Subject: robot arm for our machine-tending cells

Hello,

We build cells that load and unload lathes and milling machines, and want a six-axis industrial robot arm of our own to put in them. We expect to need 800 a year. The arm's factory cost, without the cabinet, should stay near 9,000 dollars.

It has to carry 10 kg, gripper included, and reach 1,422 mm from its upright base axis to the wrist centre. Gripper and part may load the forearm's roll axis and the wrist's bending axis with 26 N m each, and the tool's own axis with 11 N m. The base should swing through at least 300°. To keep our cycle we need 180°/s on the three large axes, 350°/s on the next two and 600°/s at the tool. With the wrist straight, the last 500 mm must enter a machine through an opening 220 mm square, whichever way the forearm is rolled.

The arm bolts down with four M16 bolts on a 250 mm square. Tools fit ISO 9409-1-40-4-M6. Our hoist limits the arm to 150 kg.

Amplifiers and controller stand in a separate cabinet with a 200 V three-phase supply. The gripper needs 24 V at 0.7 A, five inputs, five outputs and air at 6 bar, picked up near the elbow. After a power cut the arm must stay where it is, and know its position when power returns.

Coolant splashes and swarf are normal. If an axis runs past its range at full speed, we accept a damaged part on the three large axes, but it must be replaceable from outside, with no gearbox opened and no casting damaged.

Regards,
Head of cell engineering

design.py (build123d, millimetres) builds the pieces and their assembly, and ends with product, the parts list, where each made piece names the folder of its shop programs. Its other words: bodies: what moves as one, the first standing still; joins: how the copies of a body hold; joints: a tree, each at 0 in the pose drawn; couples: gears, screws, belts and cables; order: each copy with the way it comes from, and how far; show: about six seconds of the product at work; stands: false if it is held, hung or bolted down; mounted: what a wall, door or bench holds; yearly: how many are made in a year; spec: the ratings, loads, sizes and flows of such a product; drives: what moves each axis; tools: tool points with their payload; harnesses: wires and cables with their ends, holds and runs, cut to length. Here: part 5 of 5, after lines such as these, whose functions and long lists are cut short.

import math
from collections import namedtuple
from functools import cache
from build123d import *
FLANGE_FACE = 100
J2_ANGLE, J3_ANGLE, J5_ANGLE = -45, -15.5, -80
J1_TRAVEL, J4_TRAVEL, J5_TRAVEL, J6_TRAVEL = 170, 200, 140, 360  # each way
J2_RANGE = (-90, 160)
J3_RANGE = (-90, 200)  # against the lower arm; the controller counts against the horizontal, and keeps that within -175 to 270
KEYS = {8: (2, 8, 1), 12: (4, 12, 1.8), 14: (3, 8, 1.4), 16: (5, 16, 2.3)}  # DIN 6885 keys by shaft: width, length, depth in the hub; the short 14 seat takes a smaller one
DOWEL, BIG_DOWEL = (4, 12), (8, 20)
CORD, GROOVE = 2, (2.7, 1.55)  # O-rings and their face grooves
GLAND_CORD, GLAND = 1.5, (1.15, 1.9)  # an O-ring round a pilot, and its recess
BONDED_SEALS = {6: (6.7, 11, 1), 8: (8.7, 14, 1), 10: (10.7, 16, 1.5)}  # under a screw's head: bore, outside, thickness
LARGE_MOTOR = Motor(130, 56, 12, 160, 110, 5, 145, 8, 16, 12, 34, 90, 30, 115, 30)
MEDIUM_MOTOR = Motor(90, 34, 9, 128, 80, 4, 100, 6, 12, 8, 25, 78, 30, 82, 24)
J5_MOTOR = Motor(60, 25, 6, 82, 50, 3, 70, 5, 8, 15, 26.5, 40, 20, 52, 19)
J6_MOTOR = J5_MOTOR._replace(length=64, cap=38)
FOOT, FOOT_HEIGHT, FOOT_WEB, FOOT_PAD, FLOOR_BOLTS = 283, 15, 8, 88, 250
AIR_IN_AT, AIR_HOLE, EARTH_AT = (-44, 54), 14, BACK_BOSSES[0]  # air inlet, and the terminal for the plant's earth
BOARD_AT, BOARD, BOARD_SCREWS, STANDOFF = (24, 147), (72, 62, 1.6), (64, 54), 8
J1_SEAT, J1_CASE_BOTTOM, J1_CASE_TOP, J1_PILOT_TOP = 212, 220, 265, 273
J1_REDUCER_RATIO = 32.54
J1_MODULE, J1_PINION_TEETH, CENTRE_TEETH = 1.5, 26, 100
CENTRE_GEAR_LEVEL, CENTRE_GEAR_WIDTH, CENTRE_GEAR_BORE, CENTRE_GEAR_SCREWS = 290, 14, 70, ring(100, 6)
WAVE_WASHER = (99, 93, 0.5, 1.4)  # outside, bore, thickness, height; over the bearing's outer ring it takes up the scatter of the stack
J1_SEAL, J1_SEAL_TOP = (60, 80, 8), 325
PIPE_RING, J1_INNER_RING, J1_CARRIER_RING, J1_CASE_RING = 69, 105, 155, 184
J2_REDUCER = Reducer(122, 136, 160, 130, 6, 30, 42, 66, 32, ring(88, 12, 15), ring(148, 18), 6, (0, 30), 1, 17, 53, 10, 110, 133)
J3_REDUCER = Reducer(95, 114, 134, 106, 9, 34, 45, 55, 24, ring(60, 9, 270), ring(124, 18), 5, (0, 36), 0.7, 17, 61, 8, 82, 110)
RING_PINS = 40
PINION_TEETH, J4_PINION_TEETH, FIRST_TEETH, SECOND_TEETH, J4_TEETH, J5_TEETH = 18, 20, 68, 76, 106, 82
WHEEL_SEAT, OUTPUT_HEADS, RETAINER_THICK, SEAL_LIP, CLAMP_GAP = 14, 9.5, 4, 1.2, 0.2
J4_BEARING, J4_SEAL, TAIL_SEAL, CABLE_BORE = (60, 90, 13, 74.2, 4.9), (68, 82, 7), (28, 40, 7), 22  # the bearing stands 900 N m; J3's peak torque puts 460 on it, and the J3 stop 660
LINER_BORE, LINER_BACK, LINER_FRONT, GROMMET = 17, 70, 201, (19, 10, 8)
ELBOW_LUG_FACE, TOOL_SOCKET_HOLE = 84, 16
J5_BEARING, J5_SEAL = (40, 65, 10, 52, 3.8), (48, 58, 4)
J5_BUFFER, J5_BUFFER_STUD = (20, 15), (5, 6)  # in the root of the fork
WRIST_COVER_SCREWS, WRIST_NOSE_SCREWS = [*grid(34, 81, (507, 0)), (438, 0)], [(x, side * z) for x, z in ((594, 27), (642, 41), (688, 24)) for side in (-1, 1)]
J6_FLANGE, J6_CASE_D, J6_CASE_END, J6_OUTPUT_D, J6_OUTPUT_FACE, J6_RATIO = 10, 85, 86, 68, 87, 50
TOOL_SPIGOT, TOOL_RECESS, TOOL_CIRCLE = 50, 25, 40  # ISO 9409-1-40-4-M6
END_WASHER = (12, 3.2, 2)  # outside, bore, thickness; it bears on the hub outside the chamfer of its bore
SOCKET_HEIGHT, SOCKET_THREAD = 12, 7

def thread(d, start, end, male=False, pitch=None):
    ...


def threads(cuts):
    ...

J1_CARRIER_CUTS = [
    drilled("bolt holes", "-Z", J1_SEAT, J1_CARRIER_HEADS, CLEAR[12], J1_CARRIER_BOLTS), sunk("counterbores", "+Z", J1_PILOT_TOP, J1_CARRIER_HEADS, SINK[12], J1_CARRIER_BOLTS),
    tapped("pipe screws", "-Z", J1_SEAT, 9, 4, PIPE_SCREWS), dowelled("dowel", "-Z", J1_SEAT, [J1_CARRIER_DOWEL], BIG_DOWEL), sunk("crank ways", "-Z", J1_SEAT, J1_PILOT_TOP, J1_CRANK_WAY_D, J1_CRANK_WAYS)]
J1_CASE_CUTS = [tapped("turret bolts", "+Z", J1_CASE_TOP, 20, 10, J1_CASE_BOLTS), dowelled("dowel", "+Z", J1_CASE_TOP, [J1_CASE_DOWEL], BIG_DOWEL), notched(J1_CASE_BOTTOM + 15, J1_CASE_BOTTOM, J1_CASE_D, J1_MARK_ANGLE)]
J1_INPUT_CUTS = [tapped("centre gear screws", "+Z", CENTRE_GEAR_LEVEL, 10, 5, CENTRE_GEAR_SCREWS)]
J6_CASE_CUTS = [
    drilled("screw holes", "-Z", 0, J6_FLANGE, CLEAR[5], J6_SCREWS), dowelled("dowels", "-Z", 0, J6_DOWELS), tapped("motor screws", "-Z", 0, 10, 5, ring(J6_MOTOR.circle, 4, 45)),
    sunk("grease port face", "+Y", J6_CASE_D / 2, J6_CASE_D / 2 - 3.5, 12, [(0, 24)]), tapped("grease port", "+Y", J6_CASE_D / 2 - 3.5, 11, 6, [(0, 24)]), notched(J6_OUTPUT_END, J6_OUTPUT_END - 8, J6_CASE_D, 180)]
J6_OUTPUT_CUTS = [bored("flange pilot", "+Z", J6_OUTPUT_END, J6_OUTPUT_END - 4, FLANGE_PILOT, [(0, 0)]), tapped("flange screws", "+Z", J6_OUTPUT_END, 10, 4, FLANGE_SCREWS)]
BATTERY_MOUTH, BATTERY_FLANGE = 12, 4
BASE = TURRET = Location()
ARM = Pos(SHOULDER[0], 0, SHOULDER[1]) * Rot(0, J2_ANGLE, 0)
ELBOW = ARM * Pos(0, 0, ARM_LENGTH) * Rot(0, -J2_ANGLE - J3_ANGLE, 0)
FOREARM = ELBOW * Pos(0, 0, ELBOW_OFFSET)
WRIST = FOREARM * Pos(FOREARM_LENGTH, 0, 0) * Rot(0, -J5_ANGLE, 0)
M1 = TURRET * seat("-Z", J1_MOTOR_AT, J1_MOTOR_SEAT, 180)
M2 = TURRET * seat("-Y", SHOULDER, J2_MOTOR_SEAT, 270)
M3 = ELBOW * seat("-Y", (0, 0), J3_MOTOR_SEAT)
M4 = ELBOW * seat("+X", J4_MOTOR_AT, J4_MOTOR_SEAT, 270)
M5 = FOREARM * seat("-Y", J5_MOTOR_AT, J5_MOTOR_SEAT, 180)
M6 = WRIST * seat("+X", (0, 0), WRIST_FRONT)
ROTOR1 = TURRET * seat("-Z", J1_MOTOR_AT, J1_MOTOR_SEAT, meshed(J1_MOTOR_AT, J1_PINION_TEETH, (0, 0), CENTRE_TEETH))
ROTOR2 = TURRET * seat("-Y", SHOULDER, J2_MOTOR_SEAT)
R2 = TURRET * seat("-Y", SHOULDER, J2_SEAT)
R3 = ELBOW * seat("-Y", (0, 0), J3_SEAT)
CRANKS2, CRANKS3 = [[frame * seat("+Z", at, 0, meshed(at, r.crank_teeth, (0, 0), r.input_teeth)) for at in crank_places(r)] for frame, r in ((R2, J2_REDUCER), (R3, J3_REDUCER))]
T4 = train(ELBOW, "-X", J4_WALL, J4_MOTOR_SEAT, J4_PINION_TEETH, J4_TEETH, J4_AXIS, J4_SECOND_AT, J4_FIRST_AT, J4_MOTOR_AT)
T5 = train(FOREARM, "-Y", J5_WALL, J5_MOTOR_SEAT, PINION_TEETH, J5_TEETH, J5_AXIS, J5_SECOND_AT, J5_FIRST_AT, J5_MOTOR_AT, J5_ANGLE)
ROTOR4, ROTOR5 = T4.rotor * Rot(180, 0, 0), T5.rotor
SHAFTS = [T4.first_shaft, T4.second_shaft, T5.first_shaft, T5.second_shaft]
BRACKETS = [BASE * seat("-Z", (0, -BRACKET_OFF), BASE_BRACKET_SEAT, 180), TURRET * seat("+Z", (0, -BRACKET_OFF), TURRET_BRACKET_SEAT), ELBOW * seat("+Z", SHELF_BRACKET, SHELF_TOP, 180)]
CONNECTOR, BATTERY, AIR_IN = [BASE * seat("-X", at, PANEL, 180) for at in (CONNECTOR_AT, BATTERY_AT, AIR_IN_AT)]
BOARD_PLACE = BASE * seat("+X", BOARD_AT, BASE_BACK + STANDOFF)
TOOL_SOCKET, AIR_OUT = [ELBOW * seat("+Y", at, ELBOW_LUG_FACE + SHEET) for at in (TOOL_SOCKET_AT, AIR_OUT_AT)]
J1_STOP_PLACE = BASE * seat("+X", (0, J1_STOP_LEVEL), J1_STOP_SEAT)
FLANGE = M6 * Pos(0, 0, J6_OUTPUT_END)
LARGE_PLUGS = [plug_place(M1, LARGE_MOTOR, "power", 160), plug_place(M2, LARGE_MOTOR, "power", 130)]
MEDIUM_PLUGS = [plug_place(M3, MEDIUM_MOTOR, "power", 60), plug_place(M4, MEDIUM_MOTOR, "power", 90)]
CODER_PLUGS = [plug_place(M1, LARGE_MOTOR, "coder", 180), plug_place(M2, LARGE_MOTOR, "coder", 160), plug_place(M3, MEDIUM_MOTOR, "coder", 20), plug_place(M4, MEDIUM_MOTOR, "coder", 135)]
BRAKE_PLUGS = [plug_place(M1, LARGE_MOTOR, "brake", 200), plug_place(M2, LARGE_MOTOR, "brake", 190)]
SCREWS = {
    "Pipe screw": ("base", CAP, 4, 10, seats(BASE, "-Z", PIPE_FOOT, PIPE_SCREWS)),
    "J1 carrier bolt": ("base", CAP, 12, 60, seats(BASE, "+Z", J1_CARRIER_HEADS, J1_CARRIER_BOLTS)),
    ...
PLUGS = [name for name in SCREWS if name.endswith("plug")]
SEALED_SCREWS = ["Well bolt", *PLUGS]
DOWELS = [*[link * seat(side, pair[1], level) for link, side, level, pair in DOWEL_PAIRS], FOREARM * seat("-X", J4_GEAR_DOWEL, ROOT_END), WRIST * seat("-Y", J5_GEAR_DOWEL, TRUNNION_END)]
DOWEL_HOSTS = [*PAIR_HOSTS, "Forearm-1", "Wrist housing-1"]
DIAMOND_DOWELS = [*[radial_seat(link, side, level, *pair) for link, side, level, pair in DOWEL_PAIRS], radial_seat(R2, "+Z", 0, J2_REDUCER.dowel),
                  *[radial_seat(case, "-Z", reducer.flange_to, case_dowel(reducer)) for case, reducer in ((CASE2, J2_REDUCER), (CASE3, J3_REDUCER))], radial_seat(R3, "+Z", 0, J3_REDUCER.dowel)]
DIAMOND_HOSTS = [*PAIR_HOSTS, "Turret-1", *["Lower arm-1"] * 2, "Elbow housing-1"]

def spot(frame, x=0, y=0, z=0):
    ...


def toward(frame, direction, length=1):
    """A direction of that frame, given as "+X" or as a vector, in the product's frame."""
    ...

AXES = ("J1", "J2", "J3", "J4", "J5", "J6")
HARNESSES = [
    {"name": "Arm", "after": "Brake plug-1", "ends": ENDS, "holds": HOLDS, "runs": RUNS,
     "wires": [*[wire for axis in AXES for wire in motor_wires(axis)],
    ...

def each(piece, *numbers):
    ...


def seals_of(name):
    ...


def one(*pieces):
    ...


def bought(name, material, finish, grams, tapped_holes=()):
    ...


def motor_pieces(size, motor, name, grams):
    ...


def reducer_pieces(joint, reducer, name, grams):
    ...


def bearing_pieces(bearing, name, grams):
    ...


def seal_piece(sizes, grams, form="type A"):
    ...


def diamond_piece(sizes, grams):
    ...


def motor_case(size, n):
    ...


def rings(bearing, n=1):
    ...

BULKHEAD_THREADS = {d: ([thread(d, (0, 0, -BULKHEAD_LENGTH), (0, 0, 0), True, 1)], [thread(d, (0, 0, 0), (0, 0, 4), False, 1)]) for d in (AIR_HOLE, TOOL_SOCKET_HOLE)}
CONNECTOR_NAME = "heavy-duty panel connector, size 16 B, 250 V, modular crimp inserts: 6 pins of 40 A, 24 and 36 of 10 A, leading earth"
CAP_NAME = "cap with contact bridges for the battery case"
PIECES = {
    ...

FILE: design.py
    **motor_pieces("J6", J6_MOTOR, "AC servo motor 200 V 0.15 kW, 0.4 N m, 1.2 N m peak, 6000 rpm, 60 flange, with FKM shaft seal, 0.65 N m spring brake and absolute encoder", 900),
    **{f"J1 reducer {part}": bought("hollow cycloidal reducer with main bearings, 32.54 to 1, 490 N m", "bearing steel", "blackened steel", grams, threads(cuts))
       for part, grams, cuts in (("carrier", 6700, J1_CARRIER_CUTS), ("case", 7000, J1_CASE_CUTS), ("input", 900, J1_INPUT_CUTS))},
    **reducer_pieces("J2", J2_REDUCER, "cycloidal reducer with main bearings, 40 pins, wide discs, 500 N m", 7200),
    **reducer_pieces("J3", J3_REDUCER, "cycloidal reducer with main bearings, 40 pins, 245 N m", 3800),
    **{piece: bought("strain wave reducer unit with crossed roller bearing, size 20, 50 to 1, 25 N m", "steel", "blackened steel", grams, threads(cuts))
       for piece, grams, cuts in (("J6 reducer case", 850, J6_CASE_CUTS), ("J6 flexspline", 350, J6_OUTPUT_CUTS), ("J6 wave generator", 100, ()))},
    **bearing_pieces("Centre", "deep groove ball bearing 6816, 80 x 100 x 10", 150),
    "Wave washer": bought("wave spring washer {} x {} x {}, 3 high when free".format(*WAVE_WASHER), "spring steel", "steel", 3.5) | {"flexible": True},
    **bearing_pieces("J4", "crossed roller bearing 60 x 90 x 13, split outer ring, 24.3 kN", 300),
    **bearing_pieces("J5", "crossed roller bearing 40 x 65 x 10, split outer ring, 10.6 kN", 160),
    **bearing_pieces("Wall", "BEARING 6000", 19),
    **bearing_pieces("Lid", "BEARING 6000", 19),
    "J1 oil seal": seal_piece(J1_SEAL, 38, "type AS with dust lip"), "J4 oil seal": seal_piece(J4_SEAL, 26), "J5 oil seal": seal_piece(J5_SEAL, 8, "type VC for grease"), "Cable way seal": seal_piece(TAIL_SEAL, 10),
    **{f"{piece} O-ring": {"bought": f"ORING {bore}x{CORD}"} for piece, bore in (
        ("Pipe", PIPE_RING), ("J1 inner", J1_INNER_RING), ("J1 carrier", J1_CARRIER_RING), ("J1 case", J1_CASE_RING), ("Large", LARGE_MOTOR.o_ring), ("Reducer", J2_REDUCER.carrier_ring), ("J2 case", J2_REDUCER.case_ring),
        ("Medium", MEDIUM_MOTOR.o_ring), ("Small", J5_MOTOR.o_ring))},
    "Forearm O-ring": {"bought": f"ORING {TAIL_SEAL[0]}x{GLAND_CORD}"},
    **{f"{name} seal": bought("bonded seal M{}, {} x {} x {}, nitrile".format(d, *BONDED_SEALS[d]), "steel", "zinc steel", {6: 0.35, 8: 0.55, 10: 0.95}[d]) for name in SEALED_SCREWS for d in [SCREWS[name][2]]},
    **{f"{size} key": bought("parallel key DIN 6885 A {0} x {0} x {1}".format(*KEYS[shaft]), "steel", "steel", grams) for size, shaft, grams in (
        ("Large", LARGE_MOTOR.shaft, 3), ("Medium", MEDIUM_MOTOR.shaft, 1.4), ("Wheel", WHEEL_SEAT, 0.5), ("Small", J5_MOTOR.shaft, 0.3))},
    "Large power plug": bought("M23 angled power plug, 6 pins, 630 V 28 A, screen gland for 5.5 to 8 mm", "zinc", "nickel", 130, [thread(23, (0, 0, -SOCKET_THREAD), (0, 0, 0), pitch=1)]),
    "Medium power plug": bought("M17 angled power plug, 7 pins, 630 V 14 A, screen gland for 4.5 to 7.5 mm", "zinc", "nickel", 65, [thread(17, (0, 0, -SOCKET_THREAD), (0, 0, 0), pitch=1)]),
    **{f"{use} plug": bought(f"M12 angled plug, {kind}", "PA6", "black plastic", 22, [thread(12, (0, 0, -SOCKET_THREAD), (0, 0, 0), pitch=1)]) for use, kind in (("Coder", "8 pins, screened"), ("Brake", "4 pins"))},
    "Connector housing": bought(CONNECTOR_NAME, "aluminium", "grey paint", 190), "Power insert": bought(CONNECTOR_NAME, "PC", "grey plastic", 55), "Signal insert": bought(CONNECTOR_NAME, "PC", "grey plastic", 50),
    "Battery case": bought("panel battery case for 4 C cells in series, 6 V", "ABS", "black plastic", 80, [thread(4, (0, 0, BATTERY_MOUTH), (0, 0, BATTERY_MOUTH - 12))]),
    "Battery cap": bought(CAP_NAME, "ABS", "black plastic", 20), "Battery contact": bought(CAP_NAME, "spring steel", "nickel", 1.1),
    "Earth lock washer": bought("serrated lock washer DIN 6798 A 4.3", "spring steel", "zinc steel", 0.15),
    "Cell": bought("alkaline C cell LR14, 1.5 V", "steel", "nickel", 68),
    "Standoff": bought("hexagon standoff M3 x 8, male and female", "brass", "nickel", 1.6, [thread(3, (0, 0, -4), (0, 0, 0), True), thread(3, (0, 0, STANDOFF), (0, 0, 2))]),
    "Air union": bought("bulkhead push-in union for 6 mm hose, M14 x 1", "brass", "nickel", 24, BULKHEAD_THREADS[AIR_HOLE][0]),
    "Air union nut": bought("panel nut M14 x 1", "brass", "nickel", 3, BULKHEAD_THREADS[AIR_HOLE][1]),
    "Tool socket": bought("M12 panel socket, 12 pins, M16 x 1", "brass", "nickel", 26, BULKHEAD_THREADS[TOOL_SOCKET_HOLE][0]),
    "Tool socket nut": bought("panel nut M16 x 1", "brass", "nickel", 4, BULKHEAD_THREADS[TOOL_SOCKET_HOLE][1]),
    "Eyebolt": bought("eye bolt DIN 580 M10, 230 kg", "steel", "zinc steel", 110, [thread(10, (0, 0, -17), (0, 0, 0), True)]),
    "J2 buffer": bought("buffer tube 32 x 20 x 29, 90 Shore A", "rubber", "black rubber", 17),
    "J5 buffer": bought("rubber buffer 20 x 15 with M5 stud", "rubber", "black rubber", 9, [thread(J5_BUFFER_STUD[0], (0, 0, -J5_BUFFER_STUD[1]), (0, 0, 0), True)]),
    "Liner grommet": bought("slit sealing grommet {} x {} x {}, gel-filled".format(*GROMMET), "rubber", "black rubber", 2),
    "Cable clip": bought("P-clip for a 5 mm bundle, M3", "PA6", "black plastic", 0.5),
    "Earth bar": bought("earth bar, 8 push-in ways of 2.5 mm2", "brass", "nickel", 30),
    "J1 pinion washer": {"bought": "ISO7089 M10"}, "J1 pinion nut": {"bought": "ISO4032 M10"}, "Shaft end washer": bought("hardened washer {} x {} x {}".format(*END_WASHER), "steel", "blackened steel", 1.6),
    "Gasket spacer": bought("small washer ISO 7092 M5", "steel", "zinc steel", 0.3),
    "Big dowel": diamond_piece(BIG_DOWEL, 6.3), "Diamond dowel": diamond_piece(DOWEL, 0.9), "Dowel": {"bought": "ISO2338 {}x{}".format(*DOWEL)},
    **{name: {"bought": f"{standard} M{d}x{length}", "finish": "blackened steel"} for name, (_, standard, d, length, _) in SCREWS.items()},
}

CLUSTERS = {1: ("J4 first shaft", "First", 1), 2: ("J4 second shaft", "Second", 1), 3: ("J5 first shaft", "First", 2), 4: ("J5 second shaft", "Second", 2)}
SPACERS = each("Gasket spacer", *range(1, len(WRIST_COVER_SCREWS + WRIST_NOSE_SCREWS) + 1))
BODIES = {
    "base": [*one("Base", "J1 reducer carrier", "Cable pipe")],
    "turret": [*one("Turret", "J1 reducer case", "Centre bearing outer ring", "Wave washer", "J1 oil seal", "Shoulder cover", "J2 reducer carrier", "J1 case O-ring", "Reducer O-ring"), "Diamond dowel-5", "Big dowel-2", "Cable bracket-1",
               *motor_case("Large", 1), *motor_case("Large", 2), *each("Large O-ring", 1, 2), *each("Eyebolt", 1, 2), *each("J2 buffer", 1, 2), *each("J2 stop pin", 1, 2), *each("Large power plug", 1, 2), *each("Coder plug", 1, 2), *each("Brake plug", 1, 2)],
    "lower arm": [*one("Lower arm", "Arm cover", "J2 reducer case", "J3 reducer case", "J2 case O-ring"), "Reducer O-ring-2", "Earth lock washer-2", *each("Diamond dowel", 6, 7)],
    "elbow": [*one("Elbow housing", "J3 reducer carrier", "J3 pressure ring", "J3 stop", "Elbow bracket", "Elbow cover", "Tool socket", "Tool socket nut", "J4 cover", "J4 bearing outer ring", "J4 retainer", "J4 oil seal", "Cable way seal", "Cable liner", "Liner grommet"),
              "Air union-2", "Air union nut-2", "Cable bracket-2", *motor_case("Medium", 1), *motor_case("Medium", 2), *each("Medium O-ring", 1, 2, 3), *each("Medium power plug", 1, 2), *each("Coder plug", 3, 4),
              *each("Wall bearing outer ring", 1, 2), *each("Lid bearing outer ring", 1, 2), "Dowel-1", *each("Diamond dowel", 1, 8)],
    "forearm": [*one("Forearm", "J4 output gear", "J4 bearing inner ring", "Cable strap", "J5 bearing outer ring", "J5 retainer", "J5 oil seal", "J5 cover", "Wrist plate", "Wrist gasket", "Wrist cable cover", "Small O-ring"),
                *one("Forearm O-ring", "J4 seal ring", "J5 buffer", "Cable clip"), *SPACERS, "J5 oil seal-2", *motor_case("J5", 1), *each("Wall bearing outer ring", 3, 4), *each("Lid bearing outer ring", 3, 4), *each("Dowel", 2, 4, 5), *each("Diamond dowel", 2, 4)],
    "wrist": [*one("Wrist housing", "J5 output gear", "J5 bearing inner ring", "J6 reducer case", "Cable drum"), *each("J5 seal ring", 1, 2), "Small O-ring-2", *motor_case("J6", 1), *each("Dowel", 3, 6), "Diamond dowel-3"],
    "flange": one("Tool flange", "J6 flexspline"),
    "J1 input": one("J1 reducer input", "Centre gear", "Centre bearing inner ring"),
    "J1 rotor": one("Large motor rotor", "Large key", "J1 pinion", "J1 pinion washer", "J1 pinion nut"),
    "J2 rotor": ["Large motor rotor-2", "Large key-2", *one("Draw nut", "J2 input gear")],
    "J3 rotor": one("Medium motor rotor", "Medium key", "J3 input gear"),
    "J4 rotor": ["Medium motor rotor-2", "Medium key-2", "J4 pinion-1"],
    "J5 rotor": one("J5 motor rotor", "Small key", "J5 pinion", "Shaft end washer"),
    "J6 rotor": [*one("J6 motor rotor", "J6 wave generator"), "Small key-2", "Shaft end washer-2"],
    **{f"{joint} crank {n}": each(f"{joint} crank gear", n) for joint in ("J2", "J3") for n in (1, 2)},
    **{body: [f"{stage} pinion shaft-{copy}", f"{stage} wheel-{copy}", f"Wall bearing inner ring-{n}", f"Lid bearing inner ring-{n}", f"Wheel key-{n}"] for n, (body, stage, copy) in CLUSTERS.items()},
}
for name, (body, *_) in SCREWS.items():
    BODIES[body] += each(name) + seals_of(name) * (name in SEALED_SCREWS)


def hinge(name, on, moves, frame, side="+Z", span=None):
    return {"name": name, "type": "hinge", "on": on, "moves": moves, "at": spot(frame), "axis": toward(frame, side)} | ({"range": list(span)} if span else {})


def geared(follows, drive, ratio, follower, driver, **more):
    return {"follows": follows, "drive": drive, "ratio": ratio, "between": [follower, driver], **more}


def cycloidal(joint, reducer):
    """The cranks turn forty times for one turn of the case, and the input gear drives both."""
    return [geared(f"{joint} crank 1", joint, RING_PINS, f"{joint} crank gear-1", f"{joint} reducer case-1", unit=True),
            geared(f"{joint} rotor", f"{joint} crank 1", -reducer.crank_teeth / reducer.input_teeth, f"{joint} input gear-1", f"{joint} crank gear-1"),
            geared(f"{joint} crank 2", f"{joint} rotor", -reducer.input_teeth / reducer.crank_teeth, f"{joint} crank gear-2", f"{joint} input gear-1")]


def spur_train(joint, pinion, count, n):
    return [geared(f"{joint} second shaft", joint, -count / PINION_TEETH, f"Second pinion shaft-{n}", f"{joint} output gear-1"),
            geared(f"{joint} first shaft", f"{joint} second shaft", -SECOND_TEETH / PINION_TEETH, f"First pinion shaft-{n}", f"Second wheel-{n}"),
            geared(f"{joint} rotor", f"{joint} first shaft", -FIRST_TEETH / pinion, f"{joint} pinion-1", f"First wheel-{n}")]


def put(names, frame=None, side="+Z", travel=40):
    return {"put": [names] if isinstance(names, str) else names} | ({"from": toward(frame, side), "travel": travel} if frame is not None else {})


def fasten(name):
    _, _, d, length, places = SCREWS[name]
    return put(each(name), places[0], travel=length + d)


def seal_and_fasten(name):
    return [put(seals_of(name), SCREWS[name][4][0]), fasten(name)]


def group(name, first, *steps):
    return {"group": name, "steps": [put(first), *steps]}


def motor_unit(joint, size, n, frame, rotor, small, *steps):
    """A motor with its O-ring, its key and what goes on its shaft."""
    return group(f"{joint} motor", [*motor_case(size, n), f"{size} motor rotor-{n}"], put("{} O-ring-{}".format(*small), frame, travel=60), put("{} key-{}".format(*small), rotor, "+X", 10), *steps)


def cluster(n):
    """A pinion shaft takes its key, its wheel and its lid bearing at the press. Its other journal is a push fit in the wall bearing, which goes in first, under the retainer."""
    body, stage, copy = CLUSTERS[n]
    shaft = SHAFTS[n - 1]
    return group(body, f"{stage} pinion shaft-{copy}", put(f"Wheel key-{n}", shaft, "+X", 10), put(f"{stage} wheel-{copy}", shaft, "-Z" if stage == "First" else "+Z"), put(rings("Lid", n), shaft))


def gear_pair(joint, first, second, side):
    """The two shafts are brought into mesh, and go into their seats together."""
    apart = SHAFTS[second - 1].position - SHAFTS[first - 1].position
    return [cluster(first), cluster(second), group(f"{joint} gears", f"@{CLUSTERS[first][0]}", put(f"@{CLUSTERS[second][0]}", BASE, tuple(apart), 35)), put(f"@{joint} gears", SHAFTS[first - 1], side, 60)]


def wall_bearings(*numbers):
    return [put(rings("Wall", n), SHAFTS[n - 1], travel=60) for n in numbers]


def dowel_pair(n):
    return [f"Dowel-{n}", f"Diamond dowel-{n}"]


def slip_in(names, frame, *moves):
    return {"put": names, "path": [toward(frame, *move) for move in moves]}


ORDER = [
    put("Base-1"), put("Big dowel-1", BASE), put("Base bracket-1", BRACKETS[0], travel=200), fasten("Base bracket screw"),
    group("J1 reducer", one("J1 reducer carrier", "J1 reducer case", "J1 reducer input"), put(one("Pipe O-ring", "J1 inner O-ring", "J1 carrier O-ring"), BASE, "-Z"), put("Cable pipe-1", BASE, "-Z", 145), fasten("Pipe screw")),
    put("@J1 reducer", BASE), fasten("J1 carrier bolt"), put("Earth lock washer-1", CONNECTOR), fasten("Base earth screw"),
    put("Centre gear-1", BASE, travel=70), fasten("Centre gear screw"), put(rings("Centre"), BASE, travel=50), put("Wave washer-1", BASE), put("J1 case O-ring-1", BASE, travel=90),
    group("turret", "Turret-1", put(["J1 oil seal-1", "Big dowel-2"], TURRET, "-Z", 80), put("Diamond dowel-5", R2)),
    put("@turret", TURRET, travel=100), fasten("Turret bolt"), *seal_and_fasten("Well bolt"), put("J1 stop-1", J1_STOP_PLACE), fasten("J1 stop screw"), put("Cable bracket-1", TURRET), fasten("Turret bracket screw"),
    put("Shoulder cover-1", TURRET), fasten("Shoulder cover screw"), put(each("Eyebolt", 1, 2), TURRET),
    *[step for n in (1, 2) for step in (group(f"J2 stop {n}", f"J2 stop pin-{n}", put(f"J2 buffer-{n}", R2, "-Z", 70)), put(f"@J2 stop {n}", R2))], fasten("Buffer bolt"),
    motor_unit("J1", "Large", 1, M1, ROTOR1, ("Large", 1), put("J1 pinion-1", M1, travel=60), put("J1 pinion washer-1", M1), put("J1 pinion nut-1", M1)),
    put("@J1 motor", M1, "-Z", 260), fasten("J1 motor screw"),
    group("lower arm", "Lower arm-1", put(each("Diamond dowel", 6, 7), ARM, "+Y"),
          *[step for joint, o_ring in (("J2", "J2 case O-ring-1"), ("J3", "Reducer O-ring-2")) for step in (
              group(f"{joint} reducer", [*one(f"{joint} reducer case", f"{joint} reducer carrier"), *each(f"{joint} crank gear", 1, 2)], put(o_ring, ARM, "-Y")),
              put(f"@{joint} reducer", ARM, "+Y", 80), fasten(f"{joint} case screw"))],
          put(["Reducer O-ring-1", "Medium O-ring-3"], ARM, "+Y")),
    put("@lower arm", R2, travel=150), fasten("J2 carrier bolt"),
    motor_unit("J2", "Large", 2, M2, ROTOR2, ("Large", 2), put("Draw nut-1", M2), put("J2 input gear-1", M2, travel=70), fasten("J2 draw bolt")),
    put("@J2 motor", M2, "-Z", 280), fasten("J2 motor screw"),
    group("elbow", "Elbow housing-1", put("Diamond dowel-8", R3), put(dowel_pair(1), ELBOW, "+X"), put("Cable liner-1", ELBOW, "+X", 110), put("Cable way seal-1", ELBOW, "+X", 100), put("J3 stop-1", R3), fasten("J3 stop screw"),
          put("Elbow bracket-1", R3), fasten("Elbow bracket screw"), put("Cable bracket-2", ELBOW), fasten("Shelf bracket screw"),
          group("elbow cover", "Elbow cover-1", put(["Tool socket-1", "Air union-2"], AIR_OUT), put(["Tool socket nut-1", "Air union nut-2"], AIR_OUT, "-Z")),
          put("@elbow cover", ELBOW, "+X", 120), fasten("Elbow cover screw"), fasten("Elbow lug screw")),
    put("@elbow", R3, "-Z", 100), put("J3 pressure ring-1", R3, "-Z", 220), fasten("J3 carrier bolt"),
    motor_unit("J3", "Medium", 1, M3, M3, ("Medium", 1), put("J3 input gear-1", M3), fasten("J3 draw bolt")), put("@J3 motor", M3, "-Z", 280), fasten("J3 motor screw"),
    *gear_pair("J4", 1, 2, "-Z"),
    motor_unit("J4", "Medium", 2, M4, ROTOR4, ("Medium", 2), put("J4 pinion-1", M4), fasten("J4 draw bolt")), put("@J4 motor", M4, "-Z", 220), fasten("J4 motor screw"),
    group("forearm", "Forearm-1", put("J5 oil seal-1", T5.output), put(rings("J5"), T5.output), *wall_bearings(3, 4), put("J5 retainer-1", T5.output), fasten("J5 retainer screw"),
          group("wrist housing", "Wrist housing-1", put(["J5 seal ring-1", "Dowel-6"], WRIST, "-Y"), put("J5 seal ring-2", WRIST, "+Y")),
          put("J5 buffer-1", FOREARM, "+X"), put(["J4 seal ring-1", "Dowel-5"], FOREARM, "-X"), put("@wrist housing", T5.output, "-Z", 120), put("J5 output gear-1", T5.output), fasten("J5 gear screw"), *gear_pair("J5", 3, 4, "+Z"),
          slip_in(one("Cable strap"), FOREARM, ("+X", 70), ("+Y", 70)), fasten("Cable strap screw"),
          motor_unit("J5", "J5", 1, M5, ROTOR5, ("Small", 1), put("J5 pinion-1", M5), put("Shaft end washer-1", M5), fasten("J5 pinion screw")), put("@J5 motor", M5, "-Z", 140), fasten("J5 motor screw"),
          put(dowel_pair(2), M5), put("J5 cover-1", M5), fasten("J5 cover screw"),
          motor_unit("J6", "J6", 1, M6, M6, ("Small", 2), put("J6 wave generator-1", M6), put("Shaft end washer-2", M6), fasten("Wave generator screw")),
          group("J6 unit", one("J6 reducer case", "J6 flexspline"), put("@J6 motor", M6, "-Z"), fasten("J6 motor screw")),
          put(dowel_pair(3), M6), put("@J6 unit", M6, travel=120), fasten("J6 reducer screw"), put("Tool flange-1", M6), fasten("Flange screw"),
          group("wrist plate", "Wrist plate-1", put("J5 oil seal-2", FOREARM, "+Y")), put(dowel_pair(4), FOREARM, "+Y"), put("@wrist plate", FOREARM, "+Y"), fasten("Wrist plate screw"),
          put("Cable drum-1", FOREARM, "+Y"), fasten("Cable drum screw"), put("Cable clip-1", FOREARM, "+Y"), fasten("Cable clip screw"),
          group("J4 cover", "J4 cover-1", fasten("J4 jacking screw"), put("J4 oil seal-1", T4.output), put(rings("J4"), T4.output), *wall_bearings(1, 2), put("J4 retainer-1", T4.output), fasten("J4 retainer screw")),
          put("@J4 cover", T4.output), put("Forearm O-ring-1", T4.output), put("J4 output gear-1", T4.output), fasten("J4 gear screw")),
    # The forearm slides on over the liner and two guide studs in the cover's screw holes, and is rocked until its gear meshes
    put("@forearm", ELBOW, "+X", 100), *[slip_in(each("J4 cover screw", *numbers), ELBOW, ("+X", 25), (side, 200)) for side, numbers in (("-Y", (1, 2, 7, 8)), ("+Y", (3, 4, 5, 6)))],
    group("connector plate", "Connector plate-1", put(one("Connector housing", "Power insert", "Signal insert"), CONNECTOR), fasten("Connector screw"), put("Battery case-1", BATTERY, travel=60), fasten("Battery case screw"),
          put("Air union-1", AIR_IN), put("Air union nut-1", AIR_IN, "-Z"), put("Earth bar-1", BOARD_PLACE), put(each("Earth lock washer", 3, 4), BOARD_PLACE), fasten("Earth screw"),
          put(each("Standoff", 1, 2, 3, 4), BOARD_PLACE), put("Junction board-1", BOARD_PLACE), fasten("Board screw")),
    put("Earth lock washer-2", ARM, "-Y"), fasten("Arm earth screw"), slip_in(one("Liner grommet"), ELBOW, ("-X", 10), ("+Z", 120)),
    slip_in(["Brake plug-2"], TURRET, ("-Z", 9), ("+Y", 200)),
    *[put(f"{piece}-{n}", place, travel=10) for piece, places in (("Large power plug", LARGE_PLUGS), ("Medium power plug", MEDIUM_PLUGS), ("Coder plug", CODER_PLUGS), ("Brake plug", BRAKE_PLUGS[:1]))
      for n, place in enumerate(places, 1)],
    put("@connector plate", CONNECTOR, travel=60), fasten("Plate screw"), put("Arm cover-1", ARM, "-Y"), fasten("Arm cover screw"),
    put("Wrist gasket-1", FOREARM, "+Y"), put(SPACERS, FOREARM, "+Y"), put("Wrist cable cover-1", FOREARM, "+Y"), fasten("Wrist cover screw"), fasten("Wrist nose screw"),
    *[step for name in PLUGS if name != "J4 grease plug" for step in seal_and_fasten(name)],
    *[put(copy, ELBOW, "+X") for copy in seals_of("J4 grease plug") + each("J4 grease plug")],
    put(each("Cell", 1, 2, 3, 4), BATTERY, travel=60), put(["Battery cap-1", *each("Battery contact", 1, 2)], BATTERY), fasten("Battery cap screw"),
]

product = {
    "name": "Six-axis industrial robot arm, 10 kg, 1,422 mm",
    "yearly": 800,
    "pieces": PIECES,
    "bodies": BODIES,
    "joins": [[piece, host, "press"] for piece, host in (
        *zip(each("Dowel", *range(1, len(DOWELS) + 1)), DOWEL_HOSTS), *zip(each("Diamond dowel", *range(1, len(DIAMOND_DOWELS) + 1)), DIAMOND_HOSTS), ("Big dowel-1", "Base-1"), ("Big dowel-2", "Turret-1"),
        ("J1 oil seal-1", "Turret-1"), ("J4 oil seal-1", "J4 cover-1"), ("J5 oil seal-1", "Forearm-1"), ("Cable way seal-1", "Elbow housing-1"), ("J5 oil seal-2", "Wrist plate-1"),
        ("J4 seal ring-1", "Forearm-1"), ("J5 seal ring-1", "Wrist housing-1"), ("J5 seal ring-2", "Wrist housing-1"), ("Cable liner-1", "Elbow housing-1"), ("Liner grommet-1", "Cable liner-1"),
        ("Centre bearing inner ring-1", "Centre gear-1"),
        *[(piece, f"{stage} pinion shaft-{copy}") for n, (_, stage, copy) in CLUSTERS.items() for piece in (f"{stage} wheel-{copy}", f"Lid bearing inner ring-{n}")])] + [
        # anaerobic flange sealant, which only keeps the grease in and the coolant out; the screws and dowels hold these pieces
        ["J4 cover-1", "Elbow housing-1", "glue"], ["J5 cover-1", "Forearm-1", "glue"], ["Wrist plate-1", "Forearm-1", "glue"], ["J6 reducer case-1", "Wrist housing-1", "glue"]],
    "joints": [
        hinge("J1", "base", "turret", Pos(0, 0, J1_CASE_TOP), span=(-J1_TRAVEL, J1_TRAVEL)),
        hinge("J2", "turret", "lower arm", R2, "-Z", [end - J2_ANGLE for end in J2_RANGE]),
        hinge("J3", "lower arm", "elbow", R3, span=[end - J2_ANGLE - J3_ANGLE for end in J3_RANGE]),
        hinge("J4", "elbow", "forearm", T4.output, span=(-J4_TRAVEL, J4_TRAVEL)),
        hinge("J5", "forearm", "wrist", T5.output, span=(-J5_TRAVEL - J5_ANGLE, J5_TRAVEL - J5_ANGLE)),
        hinge("J6", "wrist", "flange", FLANGE, span=(-J6_TRAVEL, J6_TRAVEL)),
        *[hinge(body, on, body, frame, side) for body, on, frame, side in (
            ("J1 input", "turret", Pos(0, 0, CENTRE_GEAR_LEVEL), "+Z"), ("J1 rotor", "turret", M1, "-Z"),
            ("J2 crank 1", "turret", CRANKS2[0], "-Z"), ("J2 crank 2", "turret", CRANKS2[1], "-Z"), ("J2 rotor", "turret", M2, "-Z"),
            ("J3 crank 1", "elbow", CRANKS3[0], "-Z"), ("J3 crank 2", "elbow", CRANKS3[1], "-Z"), ("J3 rotor", "elbow", M3, "-Z"),
            ("J4 second shaft", "elbow", T4.second_shaft, "+Z"), ("J4 first shaft", "elbow", T4.first_shaft, "+Z"), ("J4 rotor", "elbow", M4, "-Z"),
            ("J5 second shaft", "forearm", T5.second_shaft, "+Z"), ("J5 first shaft", "forearm", T5.first_shaft, "+Z"), ("J5 rotor", "forearm", M5, "+Z"), ("J6 rotor", "wrist", M6, "+Z"))],
    ],
    "couples": [
        geared("J1 input", "J1", -J1_REDUCER_RATIO, "J1 reducer input-1", "J1 reducer carrier-1", unit=True),
        geared("J1 rotor", "J1 input", -CENTRE_TEETH / J1_PINION_TEETH, "J1 pinion-1", "Centre gear-1"),
        *cycloidal("J2", J2_REDUCER), *cycloidal("J3", J3_REDUCER), *spur_train("J4", J4_PINION_TEETH, J4_TEETH, 1), *spur_train("J5", PINION_TEETH, J5_TEETH, 2),
        geared("J6 rotor", "J6", -J6_RATIO, "J6 wave generator-1", "J6 flexspline-1", unit=True),
    ],
    # Ratios 125, 125, 144, 85, 73 and 50. Each torque is the lower of motor x ratio x efficiency and the gearing's own rating, to which the amplifier limits the current.
    "drives": [{"joint": joint, "by": [f"{size} motor stator-{n}", f"{size} motor rotor-{n}"], "rated": rated, "peak": peak, "speed": speed, "brake": True} for joint, size, n, rated, peak, speed in (
        ("J1", "Large", 1, 490, 1225, 225), ("J2", "Large", 2, 500, 1250, 205), ("J3", "Medium", 1, 230, 612, 225), ("J4", "Medium", 2, 50, 100, 420), ("J5", "J5", 1, 40, 80, 420), ("J6", "J6", 1, 14, 40, 700))],
    "tools": [{"on": "Tool flange-1", "at": spot(WRIST, FLANGE_FACE), "payload_kg": 10}],
    "harnesses": HARNESSES,
    "order": ORDER,
    "show": [{"move": dict(zip(AXES, pose)), "seconds": seconds} for pose, seconds in (
        ((-50, 65, 60, 0, 8, -90), 1.2), ((-50, 90, 62, 0, 31, -90), 0.6), ((-50, 55, 65, 0, -7, -90), 0.6), ((60, 40, 70, 110, 120, 100), 1.2), ((125, 75, 100, 180, 86, 280), 1), ((0, 0, 0, 0, 0, 0), 1.6))],
    "stands": False,
    "mounted": ["Base-1"],
    "spec": {"grams": 130000, "volts": 200, "watts": 1000, "mates": [["Tool flange-1", f"PCD {TOOL_CIRCLE}"], ["Base-1", f"holes {FLOOR_BOLTS}"]],
             "loads": [{"on": "Tool flange-1", "newtons": 100}, *[{"joint": joint, "newton_metres": moment} for joint, moment in (("J4", 26), ("J5", 26), ("J6", 11))]]},
}
